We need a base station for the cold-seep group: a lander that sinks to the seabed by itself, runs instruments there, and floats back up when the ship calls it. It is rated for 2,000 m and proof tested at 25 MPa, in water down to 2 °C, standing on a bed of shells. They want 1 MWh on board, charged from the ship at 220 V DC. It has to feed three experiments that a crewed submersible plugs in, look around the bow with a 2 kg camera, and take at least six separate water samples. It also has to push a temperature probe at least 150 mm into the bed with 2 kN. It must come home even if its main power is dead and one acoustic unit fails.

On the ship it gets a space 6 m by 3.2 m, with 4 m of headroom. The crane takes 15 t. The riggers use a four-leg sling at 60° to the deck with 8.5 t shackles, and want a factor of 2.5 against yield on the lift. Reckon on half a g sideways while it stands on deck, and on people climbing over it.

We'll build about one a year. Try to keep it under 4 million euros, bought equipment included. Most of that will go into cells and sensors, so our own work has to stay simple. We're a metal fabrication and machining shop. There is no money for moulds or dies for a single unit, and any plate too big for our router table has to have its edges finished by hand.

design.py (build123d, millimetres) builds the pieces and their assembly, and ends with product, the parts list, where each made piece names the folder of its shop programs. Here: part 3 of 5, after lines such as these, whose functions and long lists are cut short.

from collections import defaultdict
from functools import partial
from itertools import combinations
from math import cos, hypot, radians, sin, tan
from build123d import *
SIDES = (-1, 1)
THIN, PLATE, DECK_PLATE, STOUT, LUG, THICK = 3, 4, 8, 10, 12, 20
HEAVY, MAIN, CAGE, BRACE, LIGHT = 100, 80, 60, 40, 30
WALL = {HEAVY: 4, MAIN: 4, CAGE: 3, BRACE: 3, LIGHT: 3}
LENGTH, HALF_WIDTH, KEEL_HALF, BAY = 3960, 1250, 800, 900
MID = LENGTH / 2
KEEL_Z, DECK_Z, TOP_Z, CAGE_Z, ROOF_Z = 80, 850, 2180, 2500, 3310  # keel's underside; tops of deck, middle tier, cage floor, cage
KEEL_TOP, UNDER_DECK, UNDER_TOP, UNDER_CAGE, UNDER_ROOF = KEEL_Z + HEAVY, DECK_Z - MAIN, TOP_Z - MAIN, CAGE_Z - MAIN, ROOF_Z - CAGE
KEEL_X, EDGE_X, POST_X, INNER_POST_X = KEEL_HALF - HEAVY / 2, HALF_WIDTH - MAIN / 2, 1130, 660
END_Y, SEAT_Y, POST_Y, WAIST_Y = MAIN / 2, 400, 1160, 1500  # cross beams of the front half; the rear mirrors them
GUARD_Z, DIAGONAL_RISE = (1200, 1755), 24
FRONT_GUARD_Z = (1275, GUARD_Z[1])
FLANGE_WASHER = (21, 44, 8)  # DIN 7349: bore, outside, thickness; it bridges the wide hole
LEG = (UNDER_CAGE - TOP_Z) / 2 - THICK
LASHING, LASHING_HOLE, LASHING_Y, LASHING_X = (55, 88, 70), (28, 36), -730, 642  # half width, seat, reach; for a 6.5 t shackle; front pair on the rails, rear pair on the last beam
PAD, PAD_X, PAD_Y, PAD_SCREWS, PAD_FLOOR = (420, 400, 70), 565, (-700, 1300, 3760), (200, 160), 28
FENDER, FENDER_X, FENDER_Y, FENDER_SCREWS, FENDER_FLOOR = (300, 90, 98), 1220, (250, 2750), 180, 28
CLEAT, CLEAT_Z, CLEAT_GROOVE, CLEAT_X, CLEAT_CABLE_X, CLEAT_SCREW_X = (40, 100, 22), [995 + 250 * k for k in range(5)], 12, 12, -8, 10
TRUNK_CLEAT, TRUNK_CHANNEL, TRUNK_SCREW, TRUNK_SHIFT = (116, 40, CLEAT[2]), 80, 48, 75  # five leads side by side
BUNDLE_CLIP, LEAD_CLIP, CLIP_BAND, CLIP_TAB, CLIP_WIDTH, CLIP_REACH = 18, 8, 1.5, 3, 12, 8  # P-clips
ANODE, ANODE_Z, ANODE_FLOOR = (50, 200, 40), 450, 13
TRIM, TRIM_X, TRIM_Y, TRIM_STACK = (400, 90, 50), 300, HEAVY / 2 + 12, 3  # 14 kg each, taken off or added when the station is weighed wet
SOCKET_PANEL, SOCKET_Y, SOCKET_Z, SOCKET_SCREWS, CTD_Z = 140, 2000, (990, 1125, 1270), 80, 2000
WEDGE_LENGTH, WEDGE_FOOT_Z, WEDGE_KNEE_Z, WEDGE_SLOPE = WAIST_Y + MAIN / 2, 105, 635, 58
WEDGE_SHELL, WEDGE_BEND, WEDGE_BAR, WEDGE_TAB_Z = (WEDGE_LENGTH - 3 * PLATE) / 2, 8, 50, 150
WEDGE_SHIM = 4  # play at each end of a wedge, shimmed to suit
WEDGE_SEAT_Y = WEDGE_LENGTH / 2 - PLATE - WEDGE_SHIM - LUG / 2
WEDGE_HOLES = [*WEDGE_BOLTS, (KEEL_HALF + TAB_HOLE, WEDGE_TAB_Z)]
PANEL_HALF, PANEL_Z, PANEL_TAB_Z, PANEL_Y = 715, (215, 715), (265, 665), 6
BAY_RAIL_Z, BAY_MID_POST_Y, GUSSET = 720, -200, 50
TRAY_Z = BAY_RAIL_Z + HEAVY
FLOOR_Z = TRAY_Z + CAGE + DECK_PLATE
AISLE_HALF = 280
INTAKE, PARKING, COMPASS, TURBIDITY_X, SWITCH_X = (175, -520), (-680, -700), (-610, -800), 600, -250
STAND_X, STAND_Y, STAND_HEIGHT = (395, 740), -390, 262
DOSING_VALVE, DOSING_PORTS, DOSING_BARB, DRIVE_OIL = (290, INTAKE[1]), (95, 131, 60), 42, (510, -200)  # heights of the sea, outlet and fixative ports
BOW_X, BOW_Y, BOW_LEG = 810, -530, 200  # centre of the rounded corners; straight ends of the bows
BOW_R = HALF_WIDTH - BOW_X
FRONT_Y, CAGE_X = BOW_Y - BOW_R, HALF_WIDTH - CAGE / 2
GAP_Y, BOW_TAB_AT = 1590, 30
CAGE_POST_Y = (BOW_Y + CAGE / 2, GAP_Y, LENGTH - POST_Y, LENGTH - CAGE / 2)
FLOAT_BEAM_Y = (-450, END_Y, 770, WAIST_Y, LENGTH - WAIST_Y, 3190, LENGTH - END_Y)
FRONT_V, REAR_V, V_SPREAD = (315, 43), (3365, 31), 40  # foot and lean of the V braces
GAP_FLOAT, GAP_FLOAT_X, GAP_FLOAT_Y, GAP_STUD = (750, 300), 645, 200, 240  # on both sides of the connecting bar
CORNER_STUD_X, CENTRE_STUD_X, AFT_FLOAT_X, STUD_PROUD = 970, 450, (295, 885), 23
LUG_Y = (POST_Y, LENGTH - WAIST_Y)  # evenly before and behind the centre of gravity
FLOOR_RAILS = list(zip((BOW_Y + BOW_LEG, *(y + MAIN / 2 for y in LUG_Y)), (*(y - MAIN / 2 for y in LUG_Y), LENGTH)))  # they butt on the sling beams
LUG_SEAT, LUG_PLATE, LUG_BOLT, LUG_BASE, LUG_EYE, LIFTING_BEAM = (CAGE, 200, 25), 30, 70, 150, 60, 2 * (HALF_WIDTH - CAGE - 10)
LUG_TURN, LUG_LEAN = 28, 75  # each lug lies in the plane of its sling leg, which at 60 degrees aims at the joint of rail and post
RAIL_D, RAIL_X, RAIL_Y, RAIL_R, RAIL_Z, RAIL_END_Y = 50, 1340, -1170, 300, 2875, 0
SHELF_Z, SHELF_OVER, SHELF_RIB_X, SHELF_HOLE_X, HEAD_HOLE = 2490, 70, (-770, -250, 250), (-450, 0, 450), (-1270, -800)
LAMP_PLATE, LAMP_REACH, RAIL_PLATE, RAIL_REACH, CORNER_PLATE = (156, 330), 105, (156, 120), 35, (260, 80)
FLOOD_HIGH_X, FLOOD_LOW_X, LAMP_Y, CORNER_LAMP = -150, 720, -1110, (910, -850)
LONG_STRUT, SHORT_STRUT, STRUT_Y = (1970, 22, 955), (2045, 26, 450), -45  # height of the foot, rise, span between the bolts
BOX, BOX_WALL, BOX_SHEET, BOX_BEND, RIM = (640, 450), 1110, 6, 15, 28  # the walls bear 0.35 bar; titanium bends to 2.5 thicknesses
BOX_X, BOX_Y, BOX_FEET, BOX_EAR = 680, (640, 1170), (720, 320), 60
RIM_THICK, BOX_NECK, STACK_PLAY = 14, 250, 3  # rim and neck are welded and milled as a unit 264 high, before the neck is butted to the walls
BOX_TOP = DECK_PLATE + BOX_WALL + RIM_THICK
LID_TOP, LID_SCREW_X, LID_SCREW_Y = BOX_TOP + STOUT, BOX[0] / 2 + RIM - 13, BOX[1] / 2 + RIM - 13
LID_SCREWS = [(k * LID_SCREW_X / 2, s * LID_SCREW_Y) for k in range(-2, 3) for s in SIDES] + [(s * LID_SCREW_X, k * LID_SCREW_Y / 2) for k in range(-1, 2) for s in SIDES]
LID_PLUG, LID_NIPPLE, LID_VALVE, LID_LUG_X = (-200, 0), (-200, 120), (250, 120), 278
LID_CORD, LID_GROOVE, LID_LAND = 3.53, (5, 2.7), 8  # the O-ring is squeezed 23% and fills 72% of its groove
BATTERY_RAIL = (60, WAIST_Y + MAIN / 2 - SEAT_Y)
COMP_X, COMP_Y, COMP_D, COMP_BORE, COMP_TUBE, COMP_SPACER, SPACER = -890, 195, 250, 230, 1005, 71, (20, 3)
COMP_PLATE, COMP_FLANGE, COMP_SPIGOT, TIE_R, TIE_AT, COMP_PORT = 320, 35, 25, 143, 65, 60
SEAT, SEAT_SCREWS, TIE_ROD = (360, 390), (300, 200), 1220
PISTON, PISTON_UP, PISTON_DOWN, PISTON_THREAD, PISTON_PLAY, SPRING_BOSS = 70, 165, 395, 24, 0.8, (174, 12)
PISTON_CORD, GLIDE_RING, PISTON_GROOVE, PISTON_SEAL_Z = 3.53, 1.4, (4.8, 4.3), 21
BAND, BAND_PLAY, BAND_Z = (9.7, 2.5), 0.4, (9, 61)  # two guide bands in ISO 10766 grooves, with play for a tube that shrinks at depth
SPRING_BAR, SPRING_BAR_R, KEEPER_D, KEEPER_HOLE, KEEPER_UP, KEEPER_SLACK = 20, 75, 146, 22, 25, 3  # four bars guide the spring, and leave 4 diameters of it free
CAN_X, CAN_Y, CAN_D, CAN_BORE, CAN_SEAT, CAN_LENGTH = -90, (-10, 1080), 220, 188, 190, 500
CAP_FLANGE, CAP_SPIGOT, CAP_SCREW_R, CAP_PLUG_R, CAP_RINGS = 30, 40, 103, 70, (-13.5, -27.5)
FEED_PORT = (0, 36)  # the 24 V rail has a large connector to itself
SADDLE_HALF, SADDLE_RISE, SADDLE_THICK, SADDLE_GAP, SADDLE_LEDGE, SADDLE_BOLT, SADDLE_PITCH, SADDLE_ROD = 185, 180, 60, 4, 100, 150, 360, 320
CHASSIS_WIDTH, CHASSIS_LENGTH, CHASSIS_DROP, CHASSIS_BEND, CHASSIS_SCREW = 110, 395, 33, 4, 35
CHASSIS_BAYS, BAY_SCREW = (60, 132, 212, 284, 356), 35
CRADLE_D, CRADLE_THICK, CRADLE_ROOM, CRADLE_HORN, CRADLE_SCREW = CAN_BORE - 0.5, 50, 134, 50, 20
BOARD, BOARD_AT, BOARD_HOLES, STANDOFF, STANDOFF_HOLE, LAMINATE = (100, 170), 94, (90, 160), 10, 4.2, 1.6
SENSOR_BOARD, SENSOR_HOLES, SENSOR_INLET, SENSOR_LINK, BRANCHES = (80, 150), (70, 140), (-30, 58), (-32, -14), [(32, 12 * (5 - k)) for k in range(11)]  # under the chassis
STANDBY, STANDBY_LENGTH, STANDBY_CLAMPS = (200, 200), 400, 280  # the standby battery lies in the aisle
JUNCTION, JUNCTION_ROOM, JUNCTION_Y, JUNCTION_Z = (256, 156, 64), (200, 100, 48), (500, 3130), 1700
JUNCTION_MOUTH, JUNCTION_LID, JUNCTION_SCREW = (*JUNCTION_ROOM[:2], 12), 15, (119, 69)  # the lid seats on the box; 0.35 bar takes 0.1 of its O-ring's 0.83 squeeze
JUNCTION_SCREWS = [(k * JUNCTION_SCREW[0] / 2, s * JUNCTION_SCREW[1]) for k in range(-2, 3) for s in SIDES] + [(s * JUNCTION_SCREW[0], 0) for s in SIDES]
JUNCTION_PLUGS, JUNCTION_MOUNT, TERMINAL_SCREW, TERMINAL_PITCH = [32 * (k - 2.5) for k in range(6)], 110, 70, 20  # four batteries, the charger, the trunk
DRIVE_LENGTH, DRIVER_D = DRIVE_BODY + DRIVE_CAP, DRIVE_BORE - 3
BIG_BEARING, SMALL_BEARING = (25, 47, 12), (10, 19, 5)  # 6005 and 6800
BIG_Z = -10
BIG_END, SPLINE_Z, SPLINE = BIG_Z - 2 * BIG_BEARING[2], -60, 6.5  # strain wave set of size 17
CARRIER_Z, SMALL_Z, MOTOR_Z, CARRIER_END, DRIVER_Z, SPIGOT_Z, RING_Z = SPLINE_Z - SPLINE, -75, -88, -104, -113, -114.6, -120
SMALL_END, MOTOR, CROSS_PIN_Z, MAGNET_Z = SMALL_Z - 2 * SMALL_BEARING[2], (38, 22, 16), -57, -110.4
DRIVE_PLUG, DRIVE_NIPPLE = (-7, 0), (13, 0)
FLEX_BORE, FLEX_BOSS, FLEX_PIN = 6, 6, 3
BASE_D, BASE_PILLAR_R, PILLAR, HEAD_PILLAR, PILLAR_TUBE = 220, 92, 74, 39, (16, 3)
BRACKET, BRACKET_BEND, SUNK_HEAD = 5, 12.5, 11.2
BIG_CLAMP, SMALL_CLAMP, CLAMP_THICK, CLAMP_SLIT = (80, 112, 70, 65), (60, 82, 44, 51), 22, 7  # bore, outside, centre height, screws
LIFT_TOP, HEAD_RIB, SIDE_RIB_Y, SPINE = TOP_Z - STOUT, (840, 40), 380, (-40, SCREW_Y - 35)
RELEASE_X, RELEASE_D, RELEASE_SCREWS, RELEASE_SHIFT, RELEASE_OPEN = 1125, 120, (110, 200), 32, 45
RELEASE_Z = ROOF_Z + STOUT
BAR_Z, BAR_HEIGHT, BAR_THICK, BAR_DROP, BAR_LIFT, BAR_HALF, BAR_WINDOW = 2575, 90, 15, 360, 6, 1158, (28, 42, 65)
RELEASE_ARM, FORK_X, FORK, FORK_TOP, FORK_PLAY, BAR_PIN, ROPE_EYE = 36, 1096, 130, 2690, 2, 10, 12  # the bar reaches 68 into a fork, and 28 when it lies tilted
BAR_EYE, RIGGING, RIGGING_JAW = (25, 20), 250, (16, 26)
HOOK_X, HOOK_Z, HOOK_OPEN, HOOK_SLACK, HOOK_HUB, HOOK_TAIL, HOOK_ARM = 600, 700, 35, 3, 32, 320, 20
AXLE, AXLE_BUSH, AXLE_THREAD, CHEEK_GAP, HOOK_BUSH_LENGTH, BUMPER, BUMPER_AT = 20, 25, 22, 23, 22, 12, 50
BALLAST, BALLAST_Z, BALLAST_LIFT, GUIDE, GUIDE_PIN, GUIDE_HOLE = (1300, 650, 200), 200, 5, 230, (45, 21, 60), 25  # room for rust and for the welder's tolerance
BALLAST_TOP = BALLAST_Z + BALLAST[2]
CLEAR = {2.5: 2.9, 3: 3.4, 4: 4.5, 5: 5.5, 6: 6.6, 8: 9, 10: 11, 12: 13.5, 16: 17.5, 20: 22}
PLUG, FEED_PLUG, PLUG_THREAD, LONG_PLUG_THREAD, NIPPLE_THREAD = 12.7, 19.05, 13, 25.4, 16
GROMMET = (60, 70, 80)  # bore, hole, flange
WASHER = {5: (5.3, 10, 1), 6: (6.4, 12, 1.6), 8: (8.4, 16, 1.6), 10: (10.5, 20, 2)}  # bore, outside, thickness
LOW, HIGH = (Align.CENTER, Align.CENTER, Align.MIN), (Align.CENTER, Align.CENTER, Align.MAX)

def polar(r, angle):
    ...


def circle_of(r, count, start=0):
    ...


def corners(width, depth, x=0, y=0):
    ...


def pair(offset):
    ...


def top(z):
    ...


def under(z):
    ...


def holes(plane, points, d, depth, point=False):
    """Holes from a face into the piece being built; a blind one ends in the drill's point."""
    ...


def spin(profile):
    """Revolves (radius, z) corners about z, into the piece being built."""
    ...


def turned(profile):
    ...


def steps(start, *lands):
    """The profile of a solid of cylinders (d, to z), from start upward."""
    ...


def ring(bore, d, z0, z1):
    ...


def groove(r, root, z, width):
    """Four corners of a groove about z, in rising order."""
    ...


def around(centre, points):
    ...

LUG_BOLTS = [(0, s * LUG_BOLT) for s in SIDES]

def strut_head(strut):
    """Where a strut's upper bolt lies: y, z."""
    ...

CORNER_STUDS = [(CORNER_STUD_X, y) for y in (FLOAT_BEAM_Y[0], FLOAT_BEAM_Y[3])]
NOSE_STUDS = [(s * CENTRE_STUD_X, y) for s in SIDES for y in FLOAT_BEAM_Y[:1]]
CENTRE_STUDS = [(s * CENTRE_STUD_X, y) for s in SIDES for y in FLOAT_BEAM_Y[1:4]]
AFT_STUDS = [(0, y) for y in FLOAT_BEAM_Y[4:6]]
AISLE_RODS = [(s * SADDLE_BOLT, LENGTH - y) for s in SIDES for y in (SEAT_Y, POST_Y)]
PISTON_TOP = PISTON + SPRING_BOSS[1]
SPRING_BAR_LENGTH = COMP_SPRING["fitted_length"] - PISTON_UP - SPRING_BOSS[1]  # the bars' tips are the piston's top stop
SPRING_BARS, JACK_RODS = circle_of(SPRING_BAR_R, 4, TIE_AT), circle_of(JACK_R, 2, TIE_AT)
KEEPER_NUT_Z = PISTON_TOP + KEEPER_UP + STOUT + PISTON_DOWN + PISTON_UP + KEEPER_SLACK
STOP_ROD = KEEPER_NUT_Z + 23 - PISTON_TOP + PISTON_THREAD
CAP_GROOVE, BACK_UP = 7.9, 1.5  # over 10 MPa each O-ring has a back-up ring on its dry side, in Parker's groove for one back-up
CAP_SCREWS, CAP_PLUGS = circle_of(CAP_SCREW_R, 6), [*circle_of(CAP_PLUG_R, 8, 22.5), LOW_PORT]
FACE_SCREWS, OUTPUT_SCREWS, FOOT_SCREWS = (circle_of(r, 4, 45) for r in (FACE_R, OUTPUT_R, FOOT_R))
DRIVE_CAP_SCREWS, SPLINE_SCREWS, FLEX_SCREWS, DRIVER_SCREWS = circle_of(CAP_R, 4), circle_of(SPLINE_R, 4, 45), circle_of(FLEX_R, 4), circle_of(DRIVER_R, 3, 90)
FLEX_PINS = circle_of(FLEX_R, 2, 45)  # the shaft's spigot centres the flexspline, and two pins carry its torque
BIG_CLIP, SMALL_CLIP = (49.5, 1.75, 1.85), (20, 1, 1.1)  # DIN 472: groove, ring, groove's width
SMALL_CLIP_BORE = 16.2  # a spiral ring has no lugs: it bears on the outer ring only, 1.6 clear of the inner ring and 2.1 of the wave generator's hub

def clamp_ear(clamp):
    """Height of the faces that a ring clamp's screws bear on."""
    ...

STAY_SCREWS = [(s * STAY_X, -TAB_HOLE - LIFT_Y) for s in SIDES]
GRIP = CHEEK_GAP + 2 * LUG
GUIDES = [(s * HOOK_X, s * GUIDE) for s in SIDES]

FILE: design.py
def make_dosing_valve():
    with BuildPart() as part:
        spin(steps(-22, (10, 0), (50, 150), (20, 175)))
        for z, s in zip(DOSING_PORTS, (-1, 1, 1)):
            with Locations((s * DOSING_BARB / 2, 0, z)):
                Cylinder(4, DOSING_BARB, rotation=(0, 90, 0))
    return part.part


def make_drive_compensator():
    return turned(steps(-215, (20, -190), (BIG_CLAMP[0], CLAMP_THICK / 2), (88, 40), (8, 64)))


def make_standby_battery():
    return turned(steps(-STANDBY_LENGTH / 2, (BIG_CLAMP[0], STANDBY_LENGTH / 2), (20, STANDBY_LENGTH / 2 + 35)))


def make_anode():
    with BuildPart() as part:
        with BuildSketch():
            RectangleRounded(*ANODE[:2], 15)
        extrude(amount=ANODE[2])
        holes(top(ANODE[2]), [(0, 0)], CLEAR[10], ANODE[2])
        holes(top(ANODE[2]), [(0, 0)], 24, ANODE[2] - ANODE_FLOOR)
    return part.part


def clip_eye(bore):
    """The middle of a P-clip's loop, from its screw."""
    return CLIP_REACH + bore / 2, 0, CLIP_BAND + bore / 2


def make_cable_clip(bore):
    x, _, z = clip_eye(bore)
    with BuildPart() as part:
        with BuildSketch(Plane.XZ):
            Polygon((-6, 0), (x - 1, 0), (x - 1, CLIP_TAB), (-6, CLIP_TAB), align=None)
            with Locations((x, z)):
                Circle(z)
                Circle(bore / 2, mode=Mode.SUBTRACT)
        extrude(amount=CLIP_WIDTH / 2, both=True)
        holes(top(CLIP_TAB), [(0, 0)], CLEAR[4], CLIP_TAB)
    return part.part


def make_intake_lance():
    return turned([(3, -610), (22, -610), (22, -500), (8, -490), (8, -12), (14, -12), (14, 0), (8, 0), (8, 30), (6, 30), (6, 55), (3, 55)])


def make_turbidity_sensor():
    return turned(steps(-LUG, (10, 0), (36, 150), (20, 185)))


def make_attitude_sensor():
    return turned(steps(-22, (10, 0), (80, 85), (20, 115)))


def make_main_switch():
    with BuildPart() as part:
        with BuildSketch():
            Circle(58)
            with Locations((0, 55)):
                RectangleRounded(40, 60, 8)
        extrude(amount=8)
        Cylinder(48, 36, align=LOW)
        holes(top(8), [(0, 70)], CLEAR[10], 8)
    return part.part


def make_modem():
    return turned([(0, -33), (8, -33), (8, 0), (60, 0), (60, 190), (45, 200), (45, 250), (30, 270), (0, 270)])


def make_beacon():
    return turned([(0, -27), (6, -27), (6, 0), (28, 0), (28, 250), (22, 255), (22, 300), (12, 315), (0, 315)])


def make_wet_mate_socket():
    with BuildPart() as part:
        spin([(0, -45), (20, -45), (20, 0), (52, 0), (52, STOUT), (28, STOUT), (28, 50), (31, 65), (24, 65), (22, 25), (0, 25)])
        holes(top(STOUT), pair(SOCKET_SCREWS / 2), CLEAR[8], STOUT)
    return part.part


def make_wet_mate_plug():
    with BuildPart() as part:
        spin([(0, 25), (21.9, 25), (23.8, 65), (30, 70), (30, 120), (12, 140), (12, 170), (0, 170)])
        with Locations((0, 0, 160)):
            Cylinder(9, 110, rotation=(0, 90, 0))
    return part.part


def make_connector(thread, d=PLUG, flats=19):
    with BuildPart() as part:
        spin(steps(-thread, (d, 0), (flats - 4, 16), (flats, 42), (flats - 6, 52)))
        with BuildSketch():
            RegularPolygon(flats / 2, 6, major_radius=False, rotation=30)
        extrude(amount=8)
    return part.part


def make_vent_plug():
    with BuildPart() as part:
        spin(steps(-PLUG_THREAD, (PLUG, 0), (16, 20)))
        hexagon(19, 0, 8)
    return part.part


def make_connector_nut():
    with BuildPart() as part:
        hexagon(19, 0, 8)
        Hole(PLUG / 2)
    return part.part


def make_fill_valve():
    with BuildPart() as part:
        spin(steps(-STOUT, (8, 0), (16, 32), (10, 45)))
        hexagon(17, 0, 8)
    return part.part


def make_grommet():
    (bore, hole, flange), lip = (d / 2 for d in GROMMET), 3
    return turned([(bore, -lip), (flange, -lip), *groove(flange, hole, DECK_PLATE / 2, DECK_PLATE), (flange, DECK_PLATE + lip), (bore, DECK_PLATE + lip)])


def make_nipple():
    with BuildPart() as part:
        spin(ring(4, 8, -NIPPLE_THREAD, 24))
        with BuildSketch():
            RegularPolygon(11 / 2, 6, major_radius=False, rotation=30)
            Circle(2, mode=Mode.SUBTRACT)
        extrude(amount=6)
    return part.part


CONTROL_BRICKS = {"Converter 12 V": 30, "Mission computer": 50, "Network switch": 30}  # heights
POWER_BRICKS = {"Main contactor": 60, "Converter 48 V": 40, "Converter 24 V": 40, "Outlet switch": 40, "Insulation monitor": 30}
BRICKS = CONTROL_BRICKS | POWER_BRICKS


def make_brick(name):
    """A cased electronic unit for the chassis, tapped from below, its terminals on top."""
    height = BRICKS[name]
    with BuildPart() as part:
        Box(100, 62, height, align=LOW)
        holes(under(0), pair(BAY_SCREW), 4, 9)
        with Locations((0, 0, height)):
            Box(70, 14, 10, align=LOW)
    return part.part


def make_terminal_block():
    with BuildPart() as part:
        Box(2 * TERMINAL_SCREW + 16, 40, 5, align=LOW)
        with GridLocations(TERMINAL_PITCH, 0, len(JUNCTION_PLUGS), 1):
            Box(17, 36, 30, align=LOW)
        holes(top(5), pair(TERMINAL_SCREW), CLEAR[4], 5)
    return part.part


# ---------------------------------------------------------------- standard parts

CAP_HEAD = {2.5: (4.5, 2), 3: (5.5, 2.5), 4: (7, 3), 5: (8.5, 4), 6: (10, 5), 8: (13, 6), 10: (16, 8), 12: (18, 10)}  # head, key
HEXAGON = {6: (10, 4, 7), 8: (13, 5.3, 9.2), 10: (16, 6.4, 11.4), 12: (18, 7.5, 14.4), 16: (24, 10, 19.6), 20: (30, 12.5, 24)}  # flats, bolt head, locknut

def hexagon(flats, z0, height, mode=Mode.ADD):
    with BuildSketch(top(z0)) as section:
        RegularPolygon(flats / 2, 6, major_radius=False)
    extrude(section.sketch, amount=height, mode=mode)


def make_screw(d, length):
    with BuildPart() as part:
        spin(steps(-length, (d, 0), (CAP_HEAD[d][0], d)))
        hexagon(CAP_HEAD[d][1], d / 2, d, Mode.SUBTRACT)
    return part.part


def make_sunk_screw(length):
    with BuildPart() as part:
        spin([(0, -length), (2.5, -length), (2.5, -3.1), (SUNK_HEAD / 2, 0), (0, 0)])
        hexagon(3, -2.2, 3, Mode.SUBTRACT)
    return part.part


def make_bolt(d, length):
    with BuildPart() as part:
        Cylinder(d / 2, length, align=HIGH)
        hexagon(HEXAGON[d][0], 0, HEXAGON[d][1])
    return part.part


def make_locknut(d):
    flats, _, height = HEXAGON[d]
    with BuildPart() as part:
        hexagon(flats, 0, 0.75 * height)
        Cylinder(0.47 * flats, height, align=LOW)
        Hole(d / 2)
    return part.part


def make_pin(d, length):
    """A coiled spring pin as it sits; free, it is 4 to 12% larger than its drilled hole."""
    return turned([(0.3 * d, 0), (0.42 * d, 0), (d / 2, d / 10), (d / 2, length - d / 10), (0.42 * d, length), (0.3 * d, length)])


def make_rod(d, length):
    return turned(steps(-length, (d, 0)))


def make_washer(d):
    return turned(ring(*WASHER[d][:2], 0, WASHER[d][2]))


def make_float_washer():
    return turned(ring(13.5, 44, 0, 4))


def make_flange_washer():
    return turned(ring(*FLANGE_WASHER[:2], 0, FLANGE_WASHER[2]))


def make_wedge_shim():
    return turned(ring(10.5, 30, 0, WEDGE_SHIM))


def make_standoff():
    return turned(ring(3, STANDOFF_HOLE, 0, STANDOFF))


def make_shaft_magnet():
    return turned(steps(0, (6, 2.5)))


def make_o_ring(bore, cord):
    with BuildPart() as part:
        Torus((bore + cord) / 2, cord / 2)
    return part.part


def make_bearing_ring(bearing, outer):
    bore, d, width = bearing
    split_at = bore + 0.32 * (d - bore)
    return turned(ring(split_at + 0.4, d, 0, width) if outer else ring(bore, split_at, 0, width))


def make_circlip(clip, bore):
    with BuildPart() as part:
        spin(ring(bore, clip[0], 0, clip[1]))
        Box(clip[0], bore / 4, clip[1], align=(Align.MIN, Align.CENTER, Align.MIN), mode=Mode.SUBTRACT)
    return part.part


def make_spiral_ring():
    """Two flat turns, with a gap between their ends."""
    d, thickness, _ = SMALL_CLIP
    with BuildPart() as part:
        spin(ring(SMALL_CLIP_BORE, d, 0, thickness))
        with Locations((0, 0, thickness / 2)):
            Box(d, 4, thickness, align=(Align.MIN, Align.CENTER, Align.MIN), mode=Mode.SUBTRACT)
    return part.part


# ================================================================ where each copy goes, and in which order

# Fixing nuts lock themselves; screws in tapped metal are set with thread locker.
UP, DOWN, RIGHT, LEFT, AFT, FORE = (0, 0, 1), (0, 0, -1), (1, 0, 0), (-1, 0, 0), (0, 1, 0), (0, -1, 0)
PLACES, BODIES, PLACE_OF, JOINS, WELDMENTS = defaultdict(list), defaultdict(list), {}, [], []


class Group:
    """Pieces that are put together in turn, in a frame of their own."""

    def __init__(self, name, at=Location(), body="frame", welded=False):
        self.name, self.at, self.body, self.steps, self.names = name, at, body, [], []
        if welded:
            WELDMENTS.append(self.names)

    def way(self, v, at=None):
        return [round(c, 4) for c in (Location((0, 0, 0), (at or self.at).orientation) * Pos(*v)).position]

    def point(self, *p):
        return [round(c, 2) for c in (self.at * Pos(*p)).position]

    def put(self, piece, places, way=None, travel=120, body=None, path=None, join=None):
        """Copies of a piece; each comes along its own z, unless a way or a path is given. join = (copy, how)."""
        names = []
        for place in places if isinstance(places, list) else [places]:
            PLACES[piece].append(self.at * place)
            names.append(name := f"{piece}-{len(PLACES[piece])}")
            PLACE_OF[name] = PLACES[piece][-1]
            move = {"path": [self.way(v) for v in path]} if path else {"from": self.way(way) if way else self.way(UP, self.at * place), "travel": travel}
            if len(names) > 1 and all(self.steps[-1].get(k) == v for k, v in move.items()):
                self.steps[-1]["put"].append(name)
            else:
                self.steps.append({"put": [name], **move})
            if join:
                JOINS.append([name, *join])
        BODIES[body or self.body] += names
        self.names += names
        return names if isinstance(places, list) else names[0]

    def on_washers(self, piece, places, **words):
        """Screws or nuts that bear on plastic."""
        d = int(piece.split(" M")[1].split("x")[0])
        self.put(f"Washer M{d}", places, **words)
        self.put(piece, [place * Pos(0, 0, WASHER[d][2]) for place in places], **words)

    def with_last(self, piece, place, body=None):
        """The other part of the bought unit that was put last."""
        name = self.put(piece, place, body=body)
        self.steps.pop()
        self.steps[-1]["put"].append(name)
        return name

    def fit(self, group, way=UP, travel=300, path=None):
        move = {"path": [self.way(v) for v in path]} if path else {"from": self.way(way), "travel": travel}
        self.steps += [{"group": group.name, "steps": group.steps}, {"put": ["@" + group.name], **move}]


def along(start, way, floods=DOWN):
    """A tube from start; its flood holes look the way given."""
    return Plane(start, x_dir=Vector(way).cross(Vector(floods)), z_dir=way).location


def across(length, y, z):
    return along((-length / 2, y, z), RIGHT)


def mitred(start, square, toward, angle):
    """A brace that leans by angle from the normal of its cuts."""
    n, t, a = Vector(square), Vector(toward), radians(angle)
    return Plane(start, x_dir=t * cos(a) - n * sin(a), z_dir=n * cos(a) + t * sin(a)).location


def on_edge(x, y, z, heading=0, thickness=0):
    """A plate stood up: its x along the heading, its y up, its thickness centred."""
    return Pos(x, y, z) * Rot(0, 0, heading) * Rot(90, 0, 0) * Pos(0, 0, -thickness / 2)


def on(plane, points):
    plane = plane.location if isinstance(plane, Plane) else plane
    return [plane * Pos(*p) for p in points]


def below(z, points):
    return [Pos(*p, z) * Rot(180, 0, 0) for p in points]


def fore_and_aft(*ys):
    return [*ys, *(LENGTH - y for y in ys[::-1])]


def outward(s):
    return 0 if s > 0 else 180


LEG_PLACES = [(s * POST_X, y) for s in SIDES for y in sorted({*fore_and_aft(END_Y, WAIST_Y), *LUG_Y})]
SPLIT_Z = TOP_Z + LEG + THICK
WEDGES = [Pos(0, y, 0) * Rot(0, 0, outward(s)) for s in SIDES for y in fore_and_aft(WEDGE_LENGTH / 2)]
PADS = [(s * PAD_X, y) for s in SIDES for y in PAD_Y]
COMPENSATORS = [Pos(COMP_X, COMP_Y, DECK_Z), Pos(-COMP_X, LENGTH - COMP_Y, DECK_Z) * Rot(0, 0, 180)]
CABLE_POSTS = (POST_Y, WAIST_Y, LENGTH - END_Y)
SADDLES = [[y + k * SADDLE_PITCH / 2 for k in SIDES] for y in CAN_Y]
CAN_Z = FLOOR_Z + HEAVY + SADDLE_RISE
SOCKETS = on_edge(-POST_X - MAIN / 2, SOCKET_Y, 0, -90) * Pos(0, 0, DECK_PLATE)  # the panel's outer face
JUNCTIONS = [on_edge(-POST_X - MAIN / 2, y, JUNCTION_Z, -90) for y in JUNCTION_Y]
STAND = on_edge(0, STAND_Y, 0)  # the stand's front face
HOOKS = [Pos(s * HOOK_X, MID, HOOK_Z) * Rot(0, 0, outward(-s)) * Rot(90, 0, 0) for s in SIDES]
ROPE_ENDS = [(Vector(s * BAR_EYE[0], MID, BAR_Z + BAR_EYE[1]), Vector(s * (HOOK_X - HOOK_TAIL), MID, HOOK_Z)) for s in SIDES]
RIGGINGS = [Plane(eye, x_dir=Vector(AFT).cross(eye - tail), z_dir=eye - tail).location for eye, tail in ROPE_ENDS]
LOW_FLOOD = Pos(FLOOD_LOW_X, FRONT_Y + MAIN - LAMP_PLATE[1] / 2, UNDER_CAGE - DECK_PLATE)
HIGH_FLOOD = Pos(FLOOD_HIGH_X, RAIL_Y + RAIL_REACH, RAIL_Z - RAIL_D / 2 - DECK_PLATE)
SWITCH_TAB = Pos(SWITCH_X, END_Y / 2, UNDER_TOP) * Rot(90, 0, 0) * Rot(0, 0, -90)
TURBIDITY_TAB = Pos(TURBIDITY_X, HEAVY - BAY, KEEL_TOP - 2 * LUG) * Rot(0, 0, 90)
ANODE_TABS = [on_edge(s * (KEEL_HALF - MAIN), y, ANODE_Z, outward(-s), LUG) for s in SIDES for y in fore_and_aft(SEAT_Y)]
TRIM_SEATS = [Pos(s * TRIM_X, TRIM_Y, KEEL_TOP) for s in SIDES]
LASHING_EYES = [*(Pos(s * KEEL_HALF, LASHING_Y, KEEL_TOP) * Rot(0, 0, outward(s)) for s in SIDES), *(Pos(s * LASHING_X, LENGTH, KEEL_TOP) * Rot(0, 0, 90) for s in SIDES)]
POST_PADS = [*(on_edge(-INNER_POST_X, 0, z) for z in CLEAT_Z[:-1]), on_edge(TRUNK_SHIFT - INNER_POST_X, 0, TOP_Z - MAIN / 2)]
CAGE_PADS = below(UNDER_CAGE, [(TRUNK_SHIFT - INNER_POST_X, y) for y in (FLOAT_BEAM_Y[0], FRONT_Y + MAIN / 2)])


def weld_main_frame():
    """TIG welded under argon, then painted."""
    g = Group("main frame", welded=True)
    keel_z, deck_z, top_z, tray_z = KEEL_Z + HEAVY / 2, DECK_Z - MAIN / 2, TOP_Z - MAIN / 2, TRAY_Z + CAGE / 2
    g.put("Keel rail", along((-KEEL_X, -BAY, keel_z), AFT), UP)
    g.put("Keel beam", [across(2 * (KEEL_HALF - HEAVY), y, keel_z) for y in (HEAVY / 2 - BAY, *fore_and_aft(HEAVY / 2, WAIST_Y))], UP)
    g.put("Keel rail", along((KEEL_X, -BAY, keel_z), AFT), UP)
    g.put("Pad plate", [Pos(*p, PAD[2]) for p in PADS], DOWN, 60)
    g.put("Tab", TURBIDITY_TAB, UP)
    g.put("Tab", [wedge * on_edge(KEEL_HALF, k * WEDGE_SEAT_Y, WEDGE_TAB_Z, 0, LUG) for wedge in WEDGES for k in SIDES], UP)
    g.put("Keel post", [along((s * (KEEL_HALF - MAIN / 2), y, KEEL_TOP), UP, (-s, 0, 0)) for s in SIDES for y in fore_and_aft(END_Y, SEAT_Y, POST_Y, WAIST_Y)], UP)
    g.put("Tab", [on_edge(s * (KEEL_HALF - MAIN), PANEL_Y + PLATE + LUG / 2, z, outward(-s), LUG) for s in SIDES for z in PANEL_TAB_Z], FORE)
    g.put("Tab", ANODE_TABS, UP)
    g.put("Fender seat", TRIM_SEATS)
    g.put("Lashing eye", LASHING_EYES)
    span = 2 * (HALF_WIDTH - MAIN)
    g.put("Cross beam", [across(span, y, deck_z) for y in fore_and_aft(END_Y, WAIST_Y)], UP)
    g.put("Side rail", [along((s * EDGE_X, 0, deck_z), AFT) for s in SIDES], UP)
    g.put("Cross beam", [across(span, y, deck_z) for y in fore_and_aft(SEAT_Y, POST_Y)], UP)
    for wedge in WEDGES:
        g.put("Wedge bar", [wedge * on_edge(0, k * WEDGE_SEAT_Y, 0, 0, LUG) for k in SIDES], DOWN)
    g.put("Hook beam", [along((s * HOOK_X, WAIST_Y + MAIN / 2, deck_z), AFT) for s in SIDES], UP)
    cheeks = [g.put("Hook cheek", [hook * Pos(0, 0, z) for z in (-GRIP / 2, CHEEK_GAP / 2)], DOWN) for hook in HOOKS]
    g.put("Doubler", [Pos(x, MID + y, UNDER_DECK - LUG) * Rot(0, 0, 90) for x, y in GUIDES], DOWN)
    guides = g.put("Guide pin", [Pos(x, MID + y, BALLAST_TOP + BALLAST_LIFT) for x, y in GUIDES], DOWN)
    g.put("Fender seat", [Pos(s * EDGE_X, y, DECK_Z) * Rot(0, 0, 90) for s in SIDES for y in FENDER_Y])
    g.put("Float bearer", [across(2 * SADDLE_HALF, y, DECK_Z + HEAVY / 2) for _, y in AISLE_RODS[:2]], UP)

    g.put("Bay post", [along((s * KEEL_X, HEAVY / 2 - BAY, KEEL_TOP), UP, AFT) for s in SIDES], UP)
    g.put("Bay side post", [along((s * KEEL_X, BAY_MID_POST_Y, KEEL_TOP), UP, AFT) for s in SIDES], UP)
    g.put("Bay front rail", across(2 * KEEL_HALF, HEAVY / 2 - BAY, BAY_RAIL_Z + HEAVY / 2), UP)
    g.put("Bay side rail", [along((s * KEEL_X, HEAVY - BAY, BAY_RAIL_Z + HEAVY / 2), AFT) for s in SIDES], UP)
    g.put("Gusset", [on_edge(s * (KEEL_HALF - HEAVY), 20 - BAY, BAY_RAIL_Z, outward(-s), DECK_PLATE) for s in SIDES], FORE)
    g.put("Gusset", [on_edge(s * (KEEL_HALF - 20), HEAVY - BAY, BAY_RAIL_Z, 90, DECK_PLATE) for s in SIDES], DOWN)
    g.put("Tray beam", [across(2 * KEEL_HALF, y, tray_z) for y in (CAGE / 2 - BAY, -CAGE / 2)], UP)
    g.put("Tray side", [along((s * (KEEL_HALF - CAGE / 2), CAGE - BAY, tray_z), AFT, (-s, 0, 0)) for s in SIDES], UP)
    g.put("Deck bearer", [along((20 - AISLE_HALF, y, DECK_Z + LIGHT / 2), RIGHT, AFT) for y in (SEAT_Y, POST_Y, WAIST_Y)], UP)
    g.put("Deck", Pos(0, 0, FLOOR_Z - DECK_PLATE))
    g.put("Riser", [along((CAN_X - SADDLE_HALF, y, FLOOR_Z + HEAVY / 2), RIGHT) for can in SADDLES for y in can], UP)
    g.put("Instrument stand", STAND * Pos(0, 0, -DECK_PLATE), UP)
    g.put("Corner plate", Pos(CORNER_LAMP[0] + 80 - CORNER_PLATE[0] / 2, CORNER_LAMP[1], FLOOR_Z))
    rail_y = SEAT_Y + BATTERY_RAIL[1] / 2
    g.put("Battery rail", [Pos(s * BOX_X + k * BOX_FEET[0] / 2, y, DECK_Z) * Rot(0, 0, turn) for s in SIDES for k in SIDES for y, turn in ((rail_y, 0), (LENGTH - rail_y, 180))])
    g.put("Compensator seat", COMPENSATORS)

    g.put("Post", [along((s * POST_X, y, DECK_Z), UP, AFT) for s in SIDES for y in fore_and_aft(END_Y, POST_Y, WAIST_Y)], UP)
    g.put("Cleat strip", [on_edge(CLEAT_X - POST_X, y - MAIN / 2, 0) for y in CABLE_POSTS])
    g.put("Post", [along((s * INNER_POST_X, y, DECK_Z), UP, way) for s in SIDES for y, way in zip(fore_and_aft(END_Y), (AFT, FORE))], UP)
    g.put("Side rail", [along((s * POST_X, 0, top_z), AFT) for s in SIDES], UP)
    g.put("Top beam", [across(2 * POST_X - MAIN, y, top_z) for y in fore_and_aft(END_Y, WAIST_Y)], UP)
    g.put("Tab", [SWITCH_TAB, *(Pos(x, 0, LIFT_TOP - LUG) * Rot(0, 0, -90) for x, _ in STAY_SCREWS)], FORE)
    rise = (POST_Y - END_Y - MAIN) * tan(radians(DIAGONAL_RISE))
    for s in SIDES:
        x = s * (POST_X + (MAIN - LIGHT) / 2)
        for y0, y1 in ((END_Y, POST_Y), (LENGTH - POST_Y, LENGTH - END_Y)):
            g.put("Diagonal", mitred((x, y1 - MAIN / 2, (sum(GUARD_Z) - rise) / 2), FORE, UP, DIAGONAL_RISE), (s, 0, 0))
            g.put("Side guard", [along((x, y0 + MAIN / 2, z), AFT) for z in GUARD_Z], (s, 0, 0))
    g.put("Front guard", [along((-POST_X + MAIN / 2, LIGHT / 2, z), RIGHT) for z in FRONT_GUARD_Z], FORE)
    g.put("Front guard", [along((POST_X - MAIN / 2, LENGTH - LIGHT / 2, z), LEFT) for z in FRONT_GUARD_Z], AFT)
    g.put("Cleat pad", POST_PADS)
    g.put("Junction plate", JUNCTIONS)
    g.put("Socket panel", SOCKETS * Pos(0, DECK_Z, -DECK_PLATE))
    g.put("Strut foot", [on_edge(s * INNER_POST_X, 0, 0, 90, LUG) for s in SIDES], FORE)
    g.put("Leg", [along((*p, TOP_Z), UP, AFT) for p in LEG_PLACES], UP)
    g.put("Lower flange", [Pos(*p, TOP_Z + LEG) for p in LEG_PLACES])
    return g, cheeks, guides


AFT_FLOATS = [s * x for s in SIDES for x in AFT_FLOAT_X]
LONG_STUDS = [(s * x, y) for s in SIDES for x, y in CORNER_STUDS] + CENTRE_STUDS + [(x, y) for x in AFT_FLOATS for _, y in AFT_STUDS]
GAP_FLOATS = corners(2 * GAP_FLOAT_X, 2 * GAP_FLOAT_Y, y=MID)
LONG_STUDS += [p for centre in GAP_FLOATS for p in around(centre, pair(GAP_STUD))]


def weld_cage():
    g = Group("cage", welded=True)
    floor_z, roof_z, span = CAGE_Z - MAIN / 2, ROOF_Z - CAGE / 2, 2 * (HALF_WIDTH - MAIN)
    g.put("Floor bow", Pos(0, 0, floor_z))
    for piece, (start, end) in zip(("Floor rail", "Middle floor rail", "Rear floor rail"), FLOOR_RAILS):
        g.put(piece, [along((s * EDGE_X, start, floor_z), AFT) for s in SIDES], UP)
        if end < LENGTH:
            g.put("Sling beam", across(2 * HALF_WIDTH, end + MAIN / 2, floor_z), UP)
    g.put("Cross beam", [across(span, y, floor_z) for y in (*FLOAT_BEAM_Y, *fore_and_aft(MID - GAP_FLOAT_Y)) if y not in LUG_Y], UP)
    forks = g.put("Bar fork", [on_edge(s * FORK_X, MID, 0, 90, LUG) for s in SIDES], UP, 400)
    g.put("Cleat pad", CAGE_PADS)
    g.put("Leg", [along((*p, UNDER_CAGE - LEG), UP, AFT) for p in LEG_PLACES], DOWN)
    g.put("Upper flange", [Pos(*p, SPLIT_Z) for p in LEG_PLACES], DOWN)
    for piece, strut in (("Front hanger", LONG_STRUT), ("Rear hanger", SHORT_STRUT)):
        g.put(piece, [on_edge(s * INNER_POST_X, *strut_head(strut), 90, LUG) for s in SIDES], DOWN)
    g.put("Shelf", Pos(0, 0, SHELF_Z - DECK_PLATE), UP)
    g.put("Shelf rib", [on_edge(x, FRONT_Y, SHELF_Z - DECK_PLATE, -90, DECK_PLATE) for x in SHELF_RIB_X], DOWN)
    g.put("Lamp plate", LOW_FLOOD, DOWN)
    g.put("Float stud", [Pos(*p, CAGE_Z) for p in LONG_STUDS])
    g.put("Nose stud", [Pos(*p, CAGE_Z) for p in NOSE_STUDS])
    g.put("Cage post", [along((s * CAGE_X, y, CAGE_Z), UP, (-s, 0, 0)) for s in SIDES for y in CAGE_POST_Y], UP)
    g.put("Cage post", [along((s * (BOW_X - CAGE / 2), FRONT_Y + CAGE / 2, CAGE_Z), UP, AFT) for s in SIDES], UP)
    g.put("Lifting post", [along((s * CAGE_X, y, CAGE_Z), UP, AFT) for s in SIDES for y in LUG_Y], UP)
    g.put("Roof bow", Pos(0, 0, roof_z))
    g.put("Tab", [on_edge(s * BOW_X, BOW_Y, UNDER_ROOF, s * BOW_TAB_AT) * Pos(0, 0, BOW_R - CAGE + LUG) * Rot(0, 0, -90) for s in SIDES], DOWN)
    g.put("Roof rail", [along((s * CAGE_X, BOW_Y + BOW_LEG, roof_z), AFT) for s in SIDES], UP)
    g.put("Roof beam", [across(2 * (HALF_WIDTH - CAGE), y, roof_z) for y in (*fore_and_aft(GAP_Y), CAGE_POST_Y[-1])], UP)
    for s in SIDES:
        for piece, (foot, lean) in (("Front brace", FRONT_V), ("Rear brace", REAR_V)):
            g.put(piece, [mitred((s * CAGE_X, foot + k * V_SPREAD, CAGE_Z), UP, (0, k, 0), lean) for k in SIDES], (s, 0, 0))
    g.put("Lug seat", [Pos(s * CAGE_X, y, ROOF_Z) for s in SIDES for y in LUG_Y])
    g.put("Release plate", [Pos(-RELEASE_X, MID, RELEASE_Z) * Rot(0, 180, 0), Pos(RELEASE_X, MID, ROOF_Z)], UP)
    g.put("Roof plate", Pos(0, MID, ROOF_Z))
    g.put("Side bracket", [on_edge(s * HALF_WIDTH, CAGE_POST_Y[0], RAIL_Z, outward(s), DECK_PLATE) for s in SIDES], UP)
    g.put("Front bracket", [on_edge(s * (BOW_X - CAGE / 2), FRONT_Y, RAIL_Z, -90, DECK_PLATE) for s in SIDES], UP)
    g.put("Guard rail", Pos(0, 0, RAIL_Z), FORE, 1400)
    g.put("Rail plate", HIGH_FLOOD, DOWN)
    return g, forks


def fit_lugs(g):
    """The lugs are bolted on after the floats, which go in from above. Each pair is tacked to its beam in place."""
    seat = ROOF_Z + LUG_SEAT[2]
    for y, toward, end in zip(LUG_Y, (1, -1), ("front", "rear")):
        yoke = Group(f"{end} lifting yoke", welded=True)
        yoke.put("Lifting beam", across(LIFTING_BEAM, y, seat - CAGE / 2), UP)
        for s in SIDES:
            middle = Plane((s * CAGE_X, y, seat + LUG_PLATE / 2), x_dir=(-s, 0, 0), z_dir=(0, 0, -s * toward)).location
            yoke.put("Lug plate", middle * Pos(0, 0, -LUG_PLATE / 2), UP)
            heading = outward(-s) - s * toward * LUG_TURN
            yoke.put("Lifting lug", Pos(s * CAGE_X, y, 0) * on_edge(*polar(LUG_LEAN, heading), seat + LUG_PLATE, heading, THICK), UP)
        g.fit(yoke, UP)
    g.put("Bolt M20x50", on(top(seat + LUG_PLATE), [p for s in SIDES for y in LUG_Y for p in around((s * CAGE_X, y), LUG_BOLTS)]))


def fit_trunk_cleats(g, pads):
    for pad in pads:
        back = pad * Pos(0, 0, DECK_PLATE + TRUNK_CLEAT[2])
        g.put("Trunk cleat", back * Rot(180, 0, 0), g.way(UP, pad), 40)
        g.on_washers("Screw M6x30", on(back, pair(TRUNK_SCREW)), travel=40)


def fit_clip(g, piece, at):
    g.put(piece, at, travel=40)
    g.put("Screw M4x10", at * Pos(0, 0, CLIP_TAB), travel=40)
    return g.at * at


def fit_wedge(g, at, k):
    wedge = Group(f"wedge {k}", at, welded=True)
    wedge.put("Wedge bulkhead", on_edge(0, 0, 0, 0, PLATE))
    for s in SIDES:
        wedge.put("Wedge shell", on_edge(0, s * (PLATE + WEDGE_SHELL) / 2, 0), (0, s, 0))
        wedge.put("Wedge end", on_edge(0, s * (WEDGE_LENGTH - PLATE) / 2, 0, 0, PLATE), (0, s, 0))
    g.fit(wedge, wedge.way(RIGHT), 600)
    for s in SIDES:
        heads = [at * Pos(x, s * WEDGE_LENGTH / 2, z) * Rot(-s * 90, 0, 0) for x, z in WEDGE_HOLES]
        for head, (_, z) in zip(heads, WEDGE_HOLES):
            clear = WEDGE_BAR if z == WEDGE_TAB_Z else -WEDGE_BAR
            g.put("Wedge shim", head * Pos(0, 0, -PLATE - WEDGE_SHIM), path=[(0, 0, clear), wedge.way((0, -s * 150, 0)), wedge.way((-600, 0, 0))])
        g.put("Bolt M10x20", heads, travel=40)


def fit_battery(g, x, y, k):
    at = Pos(x, y, DECK_Z + THICK)
    box = Group(f"battery box {k}", at, welded=True)
    box.put("Box base", Location())
    neck = Group(f"battery box {k} neck, milled after welding", at)
    for turn in (0, 180):
        box.put("Box wall", Pos(0, 0, DECK_PLATE + (BOX_WALL - BOX_NECK) / 2) * Rot(0, 0, turn))
        neck.put("Box neck", Pos(0, 0, BOX_TOP - RIM_THICK - BOX_NECK / 2) * Rot(0, 0, turn))
    neck.put("Box rim", Pos(0, 0, BOX_TOP - RIM_THICK))
    box.fit(neck, UP)  # this last seam lies 264 under the seal face, and is welded with the rim bolted to a flat plate
    box.names += neck.names
    battery = Group(f"battery {k}", at)
    battery.steps += box.steps
    lid = top(LID_TOP)
    battery.put("Cell stack", Pos(0, 0, DECK_PLATE), travel=1200)
    battery.put("Box O-ring", Pos(0, 0, BOX_TOP - LID_GROOVE[1] / 2))
    hatch = Group(f"battery lid {k} with lugs", at, welded=True)
    hatch.put("Box lid", Pos(0, 0, BOX_TOP))
    hatch.put("Box lug", [on_edge(x, 0, LID_TOP, 0, LUG) for x, _ in pair(LID_LUG_X)], UP)
    cover = Group(f"battery lid {k}", at)
    cover.steps += hatch.steps
    cover.put("Long connector", on(lid, [LID_PLUG]))
    cover.put("Connector nut", below(BOX_TOP, [LID_PLUG]))
    cover.put("Nipple", on(lid, [LID_NIPPLE]))
    cover.put("Fill valve", on(lid, [LID_VALVE]))
    battery.fit(cover, UP, 120)
    battery.put("Screw M8x25", on(lid, LID_SCREWS))
    g.fit(battery, UP, 1600)
    g.put("Screw M12x25", on(at * Pos(0, 0, DECK_PLATE), corners(*BOX_FEET)))
    return battery


def fit_compensator(g, seat, k):
    """Cover, spring and piston go in and out as one cartridge. On the bench two M12 float rods, screwed into the piston through the cover, draw the spring up
    until the keeper nut goes on. With the oil let out, that nut takes the spring as soon as the tie rods' nuts are 3 off their seats."""
    c, piston = Group(f"compensator {k}", seat * Pos(0, 0, LUG)), f"piston {k}"
    rods, low = circle_of(TIE_R, 4, TIE_AT), LUG + COMP_SPACER + COMP_FLANGE
    high, piston_z = low + COMP_TUBE, low + COMP_SPIGOT + PISTON_DOWN
    c.put("Compensator foot", Location())
    c.put("Tie rod", on(top(TIE_ROD), rods))
    c.put("Compensator spacer", on(top(LUG), rods), travel=1300)
    end = Group(f"compensator {k} low end", c.at * Pos(0, 0, low))
    floor = end.put("Compensator plate", Location())
    end.put("Compensator O-ring", Pos(0, 0, COMP_SPIGOT / 2))
    end.put("Nipple", below(-COMP_FLANGE, [(0, COMP_PORT)]))
    c.fit(end, UP, 1300)
    c.put("Compensator tube", Pos(0, 0, low), travel=1200)
    cover = Group(f"compensator {k} cover", c.at * Pos(0, 0, high) * Rot(0, 0, 2 * TIE_AT) * Rot(180, 0, 0), welded=True)
    cover.put("Compensator cover", Location())
    bars = cover.put("Spring bar", on(top(COMP_SPIGOT), SPRING_BARS))
    cover.put("Spring keeper", Pos(0, 0, COMP_SPIGOT + SPRING_BAR_LENGTH - KEEPER_UP - STOUT))
    slider = Group(f"compensator {k} piston", c.at * Pos(0, 0, piston_z), piston)
    disc = slider.put("Piston", Location())
    slider.put("Piston O-ring", Pos(0, 0, PISTON_SEAL_Z), DOWN)
    slider.put("Glide ring", Pos(0, 0, PISTON_SEAL_Z), DOWN)
    for z, way in zip(BAND_Z, (DOWN, UP)):
        slider.put("Guide band", Pos(0, 0, z), way)
    slider.put("Stop rod", Pos(0, 0, PISTON_TOP - PISTON_THREAD + STOP_ROD))
    slider.put("Locknut M16", Pos(0, 0, PISTON_TOP), travel=STOP_ROD)
    cartridge = Group(f"compensator {k} cartridge", c.at)
    cartridge.steps += cover.steps
    spring = cartridge.put("Compensator spring", Pos(0, 0, piston_z + PISTON), DOWN, 400)
    cartridge.fit(slider, DOWN, 700)
    cartridge.put("Keeper nut", Pos(0, 0, piston_z + KEEPER_NUT_Z), body=piston)
    c.fit(cartridge, UP, 900)
    c.put("Locknut M12", on(top(high + COMP_FLANGE), rods))
    g.fit(c, path=[(0, 0, 10), c.way((0, 80, 0)), (0, 0, 1600)])
    g.put("Screw M10x25", on(c.at * Pos(0, 0, LUG), corners(*SEAT_SCREWS)), travel=50)
    JOINTS.append({"name": piston, "type": "slide", "on": "frame", "moves": piston, "at": c.point(0, 0, piston_z), "axis": UP, "range": [-PISTON_DOWN, PISTON_UP], "holds_by": "load"})
    STOPS.extend([{"joint": piston, "at": -PISTON_DOWN, "between": [disc, floor]}, {"joint": piston, "at": PISTON_UP, "between": [disc, bars[0]]}])
    SPRINGS.append({"copy": spring, "from": ["frame", c.point(0, 0, high - COMP_SPIGOT)], "to": [piston, c.point(0, 0, piston_z + PISTON)]})
    return c

def fit_housing(g, name, y, saddles, bricks, cradles):
    """A pressure housing along y, its connector cap forward. Everything inside hangs on that cap."""
    can = Group(name, on_edge(CAN_X, y - CAN_LENGTH / 2, CAN_Z))
    can.put("Housing tube", Pos(0, 0, -CAN_LENGTH))
    for piece, at, way in (("Blind cap", Pos(0, 0, -CAN_LENGTH) * Rot(0, 180, 0), DOWN), ("Connector cap", Location(), UP)):
        cap = Group(f"{name} {piece.lower()}", can.at * at)
        cap.put(piece, Location())
        for z in CAP_RINGS:
            cap.put("Housing O-ring", Pos(0, 0, z + BACK_UP / 2), DOWN)
            cap.put("Back-up ring", Pos(0, 0, z - CAP_GROOVE / 2), DOWN)
        if way == DOWN:
            cap.put("Vent plug", Pos(0, 0, CAP_FLANGE))
        else:
            cap.put("Connector", on(top(CAP_FLANGE), CAP_PLUGS))
            cap.put("Feed connector", Pos(*FEED_PORT, CAP_FLANGE))
            rack = Group(f"{name} chassis", cap.at * Pos(0, 0, -CAP_SPIGOT) * Rot(0, 90, 0))
            rack.steps, can.units, boards = cap.steps, {}, []
            chassis = rack.put("Chassis", Location(), RIGHT)
            cap.put("Screw M6x12", below(-CAP_SPIGOT - THIN, pair(CHASSIS_SCREW)), travel=420)
            tray = Pos(0, -CHASSIS_DROP, 0) * Rot(-90, 0, 0)
            rack.put("Cradle", [Pos(x - CRADLE_THICK / 2, 0, 0) * Rot(0, 90, 0) for x in cradles], FORE)
            rack.put("Screw M4x10", on(tray * Pos(0, 0, THIN), [(x, s * CRADLE_SCREW) for x in cradles for s in SIDES]))
            if len(bricks) < len(CHASSIS_BAYS):
                for board, pitch, face, side in (("Control board", BOARD_HOLES, tray, FORE), ("Sensor board", SENSOR_HOLES, tray * Pos(0, 0, THIN) * Rot(180, 0, 0), AFT)):
                    boards.append((board, face, posts := corners(*pitch[::-1], x=BOARD_AT)))
                    rack.put("Standoff", on(face, posts), side, join=(chassis, "press"))
            for board, face, posts in boards:
                can.units[board] = PLACE_OF[rack.put(board, face * Pos(BOARD_AT, 0, STANDOFF) * Rot(0, 0, 90))]
                rack.put("Screw M3x8", on(face * Pos(0, 0, STANDOFF + LAMINATE), posts))
            for brick, x in zip(bricks[::-1], CHASSIS_BAYS[::-1]):
                can.units[brick] = PLACE_OF[rack.put(brick, tray * Pos(x, 0, THIN) * Rot(0, 0, 90))]
                rack.put("Screw M4x10", [tray * p for p in below(0, [(x, s * BAY_SCREW) for s in SIDES])])
        can.fit(cap, way, 520)
        can.put("Screw M6x45", on(at * Pos(0, 0, CAP_FLANGE), CAP_SCREWS))
    first = name == "control housing"
    colours = ["White saddle" if first and k == 0 else "Black saddle" for k in range(2)]
    seats = [on_edge(CAN_X, s, CAN_Z, 0, SADDLE_THICK) for s in saddles]
    for colour, at in zip(colours, seats):
        g.put(colour, at, UP)
    g.fit(can, UP, 400)
    for colour, at, s in zip(colours, seats, saddles):
        g.put(colour + " cap", at, UP, 200)
        bolts = around((CAN_X, s), pair(SADDLE_BOLT))
        g.put("Saddle rod", on(top(CAN_Z + SADDLE_LEDGE + 18), bolts), travel=340)
        g.on_washers("Locknut M10", on(top(CAN_Z + SADDLE_LEDGE), bolts))
        for k, place in zip(SIDES, below(FLOOR_Z + HEAVY - WALL[HEAVY], bolts)):
            g.put("Locknut M10", place, path=[(0, 0, -25), (k * 80, 0, 0)])
    return can


def fit_junction(g, at, k):
    box = Group(f"junction box {k}", at * Pos(0, 0, DECK_PLATE))
    floor = JUNCTION[2] - JUNCTION_ROOM[2]
    box.put("Junction box", Location())
    box.put("Terminal block", Pos(0, 0, floor))
    box.put("Screw M4x14", on(top(floor + 5), pair(TERMINAL_SCREW)))
    plugs = on(Plane.XZ.offset(JUNCTION[1] / 2), [(x, JUNCTION[2] / 2) for x in JUNCTION_PLUGS])
    box.put("Charging socket", plugs.pop(-2))
    box.put("Long connector", plugs)
    box.put("Nipple", on(Plane.YZ.offset(JUNCTION[0] / 2), [(25, JUNCTION[2] / 2)]))
    box.put("Junction O-ring", Pos(0, 0, JUNCTION[2] - LID_GROOVE[1] / 2))
    box.put("Junction lid", Pos(0, 0, JUNCTION[2]))
    box.on_washers("Screw M5x30", on(top(JUNCTION[2] + JUNCTION_LID), JUNCTION_SCREWS))
    g.fit(box, LEFT)
    g.put("Screw M6x20", [at * p for p in below(0, pair(JUNCTION_MOUNT))], travel=40)
    return box


def build_drive(name, at, fixed, ratio=100):
    """Frameless motor, strain wave set, two bearing pairs, driver board and seals in one housing. It turns the body of its name.
    It is pumped empty through its nipple, and then filled with oil."""
    d, rotor, gear = Group(f"{name} drive", at, fixed), f"{name} rotor", f" {ratio}"
    housing = d.put("Drive housing", Location())
    d.put("Lip seal", Location(), join=(housing, "press"))
    inner = []
    for k in (1, 2):
        d.put("Output bearing outer", place := Pos(0, 0, BIG_Z - k * BIG_BEARING[2]), DOWN, 140)
        inner.append(d.with_last("Output bearing inner", place, name))
    d.put("Circlip 47", Pos(0, 0, BIG_END - BIG_CLIP[1]), DOWN, 140)
    output = Group(f"{name} shaft", at, name)
    shaft = output.put("Output shaft", Location())
    output.put("Pin 3x12", on(top(BIG_END - FLEX_BOSS + 0.5), FLEX_PINS), DOWN, join=(shaft, "press"))
    d.fit(output, UP, 120)
    flex = d.put("Flexspline" + gear, Location(), DOWN, 140, name)
    d.put("Screw M4x14", below(BIG_END - FLEX_BOSS, FLEX_SCREWS), body=name)
    d.put("Circular spline" + gear, Location(), DOWN)
    motor = Group(f"{name} motor", at, fixed)
    carrier = motor.put("Motor carrier", Location())
    stator = motor.put("Stator", Location(), DOWN, join=(carrier, "glue"))
    for z in (SMALL_END, SMALL_END + SMALL_BEARING[2]):
        motor.put("Rotor bearing outer", Pos(0, 0, z))
        motor.with_last("Rotor bearing inner", Pos(0, 0, z), rotor)
    motor.put("Circlip 19", Pos(0, 0, SMALL_Z))
    spindle = Group(f"{name} spindle", at, rotor)
    axle = spindle.put("Rotor shaft", Location())
    magnets = spindle.put("Rotor", Location(), DOWN, join=(axle, "glue"))
    spindle.put("Shaft magnet", Pos(0, 0, MAGNET_Z), DOWN, join=(axle, "glue"))
    motor.fit(spindle, DOWN)
    wave = motor.put("Wave generator" + gear, Location(), body=rotor)
    motor.put("Pin 2x14", Pos(0, 7, CROSS_PIN_Z) * Rot(90, 0, 0), body=rotor, join=(axle, "press"))
    d.fit(motor, DOWN)
    d.put("Screw M3x50", below(CARRIER_END, SPLINE_SCREWS))
    cap = Group(f"{name} cap", at, fixed)
    cap.put("Drive cap", Location())
    cap.put("Drive O-ring", Pos(0, 0, RING_Z))
    cap.put("Connector", below(-DRIVE_LENGTH, [DRIVE_PLUG]))
    cap.put("Nipple", below(-DRIVE_LENGTH, [DRIVE_NIPPLE]))
    cap.put("Driver board", Pos(0, 0, SPIGOT_Z))
    cap.put("Screw M2.5x6", on(top(DRIVER_Z), DRIVER_SCREWS))
    d.fit(cap, DOWN)
    d.put("Screw M4x20", below(-DRIVE_LENGTH, DRIVE_CAP_SCREWS))
    JOINTS.append({"name": rotor, "type": "hinge", "on": fixed, "moves": rotor, "at": d.point(0, 0, SMALL_Z), "axis": d.way(UP)})
    COUPLES.append({"follows": rotor, "drive": name, "ratio": -ratio, "between": [wave, flex], "unit": True})
    d.housing, d.shaft, d.motor = housing, shaft, [stator, magnets]
    return d


def turning(d, name, fixed, *ends):
    """0.23 N m x 100 at 70% gives 16 N m; at that load the motor reaches 880 rpm, and 20 degrees a second needs 333."""
    JOINTS.insert(-1, {"name": name, "type": "hinge", "on": fixed, "moves": name, "at": d.point(0, 0, BIG_Z), "axis": d.way(UP), "range": list(ends)})
    DRIVES.append({"joint": name, "by": d.motor, "rated": 16, "peak": 27, "speed": 20, "brake": False})


def stand_drive(g, d, pillar, height):
    """Screws an upright drive to its base, and the base on three pillars."""
    d.put("Drive base", Pos(0, 0, -DRIVE_LENGTH - DECK_PLATE), DOWN)
    d.put("Screw M4x14", below(-DRIVE_LENGTH - DECK_PLATE, FOOT_SCREWS))
    pillars = circle_of(BASE_PILLAR_R, 3, 90)
    g.put(pillar, on(d.at * Pos(0, 0, -DRIVE_LENGTH - DECK_PLATE - height), pillars))
    g.fit(d, UP, 150)
    g.put(f"Screw M8x{height + 2 * DECK_PLATE}", on(d.at * Pos(0, 0, -DRIVE_LENGTH), pillars))


def clamp_unit(g, base, unit, small=False, body=None, port=None, path=None):
    """A ring clamp on a face (z out of it, the unit looking along -y), with its unit."""
    clamp = SMALL_CLAMP if small else BIG_CLAMP
    held = Group(f"{unit} {len(PLACES[unit]) + 1} in its clamp".lower(), g.at * base * Rot(90, 0, 0), body or g.body)
    holder = held.put("Small clamp" if small else "Ring clamp", Location())
    name = held.put(unit, Pos(0, clamp[2], 0), travel=300, join=(holder, "clamp"))
    if port:
        held.with_last(port, Pos(0, clamp[2], 0))
    g.fit(held, g.way(UP, base), 60)
    g.on_washers("Screw M6x45" if small else "Screw M6x70", on(base * Pos(0, 0, clamp_ear(clamp)), pair(clamp[3])), travel=80, body=body, path=path)
    held.unit = name
    return held


def fit_standby(g):
    held = Group("standby battery in its clamps", on_edge(*STANDBY, FLOOR_Z, 180))
    unit = held.put("Standby battery", Pos(0, BIG_CLAMP[2], 0))
    for s in SIDES:
        JOINS.append([unit, held.put("Ring clamp", Pos(0, 0, s * STANDBY_CLAMPS / 2), (0, 0, s)), "clamp"])
    g.fit(held, UP, 200)
    g.on_washers("Screw M6x70", on(top(FLOOR_Z + clamp_ear(BIG_CLAMP)), corners(2 * BIG_CLAMP[3], STANDBY_CLAMPS, *STANDBY)), travel=80)
    return held
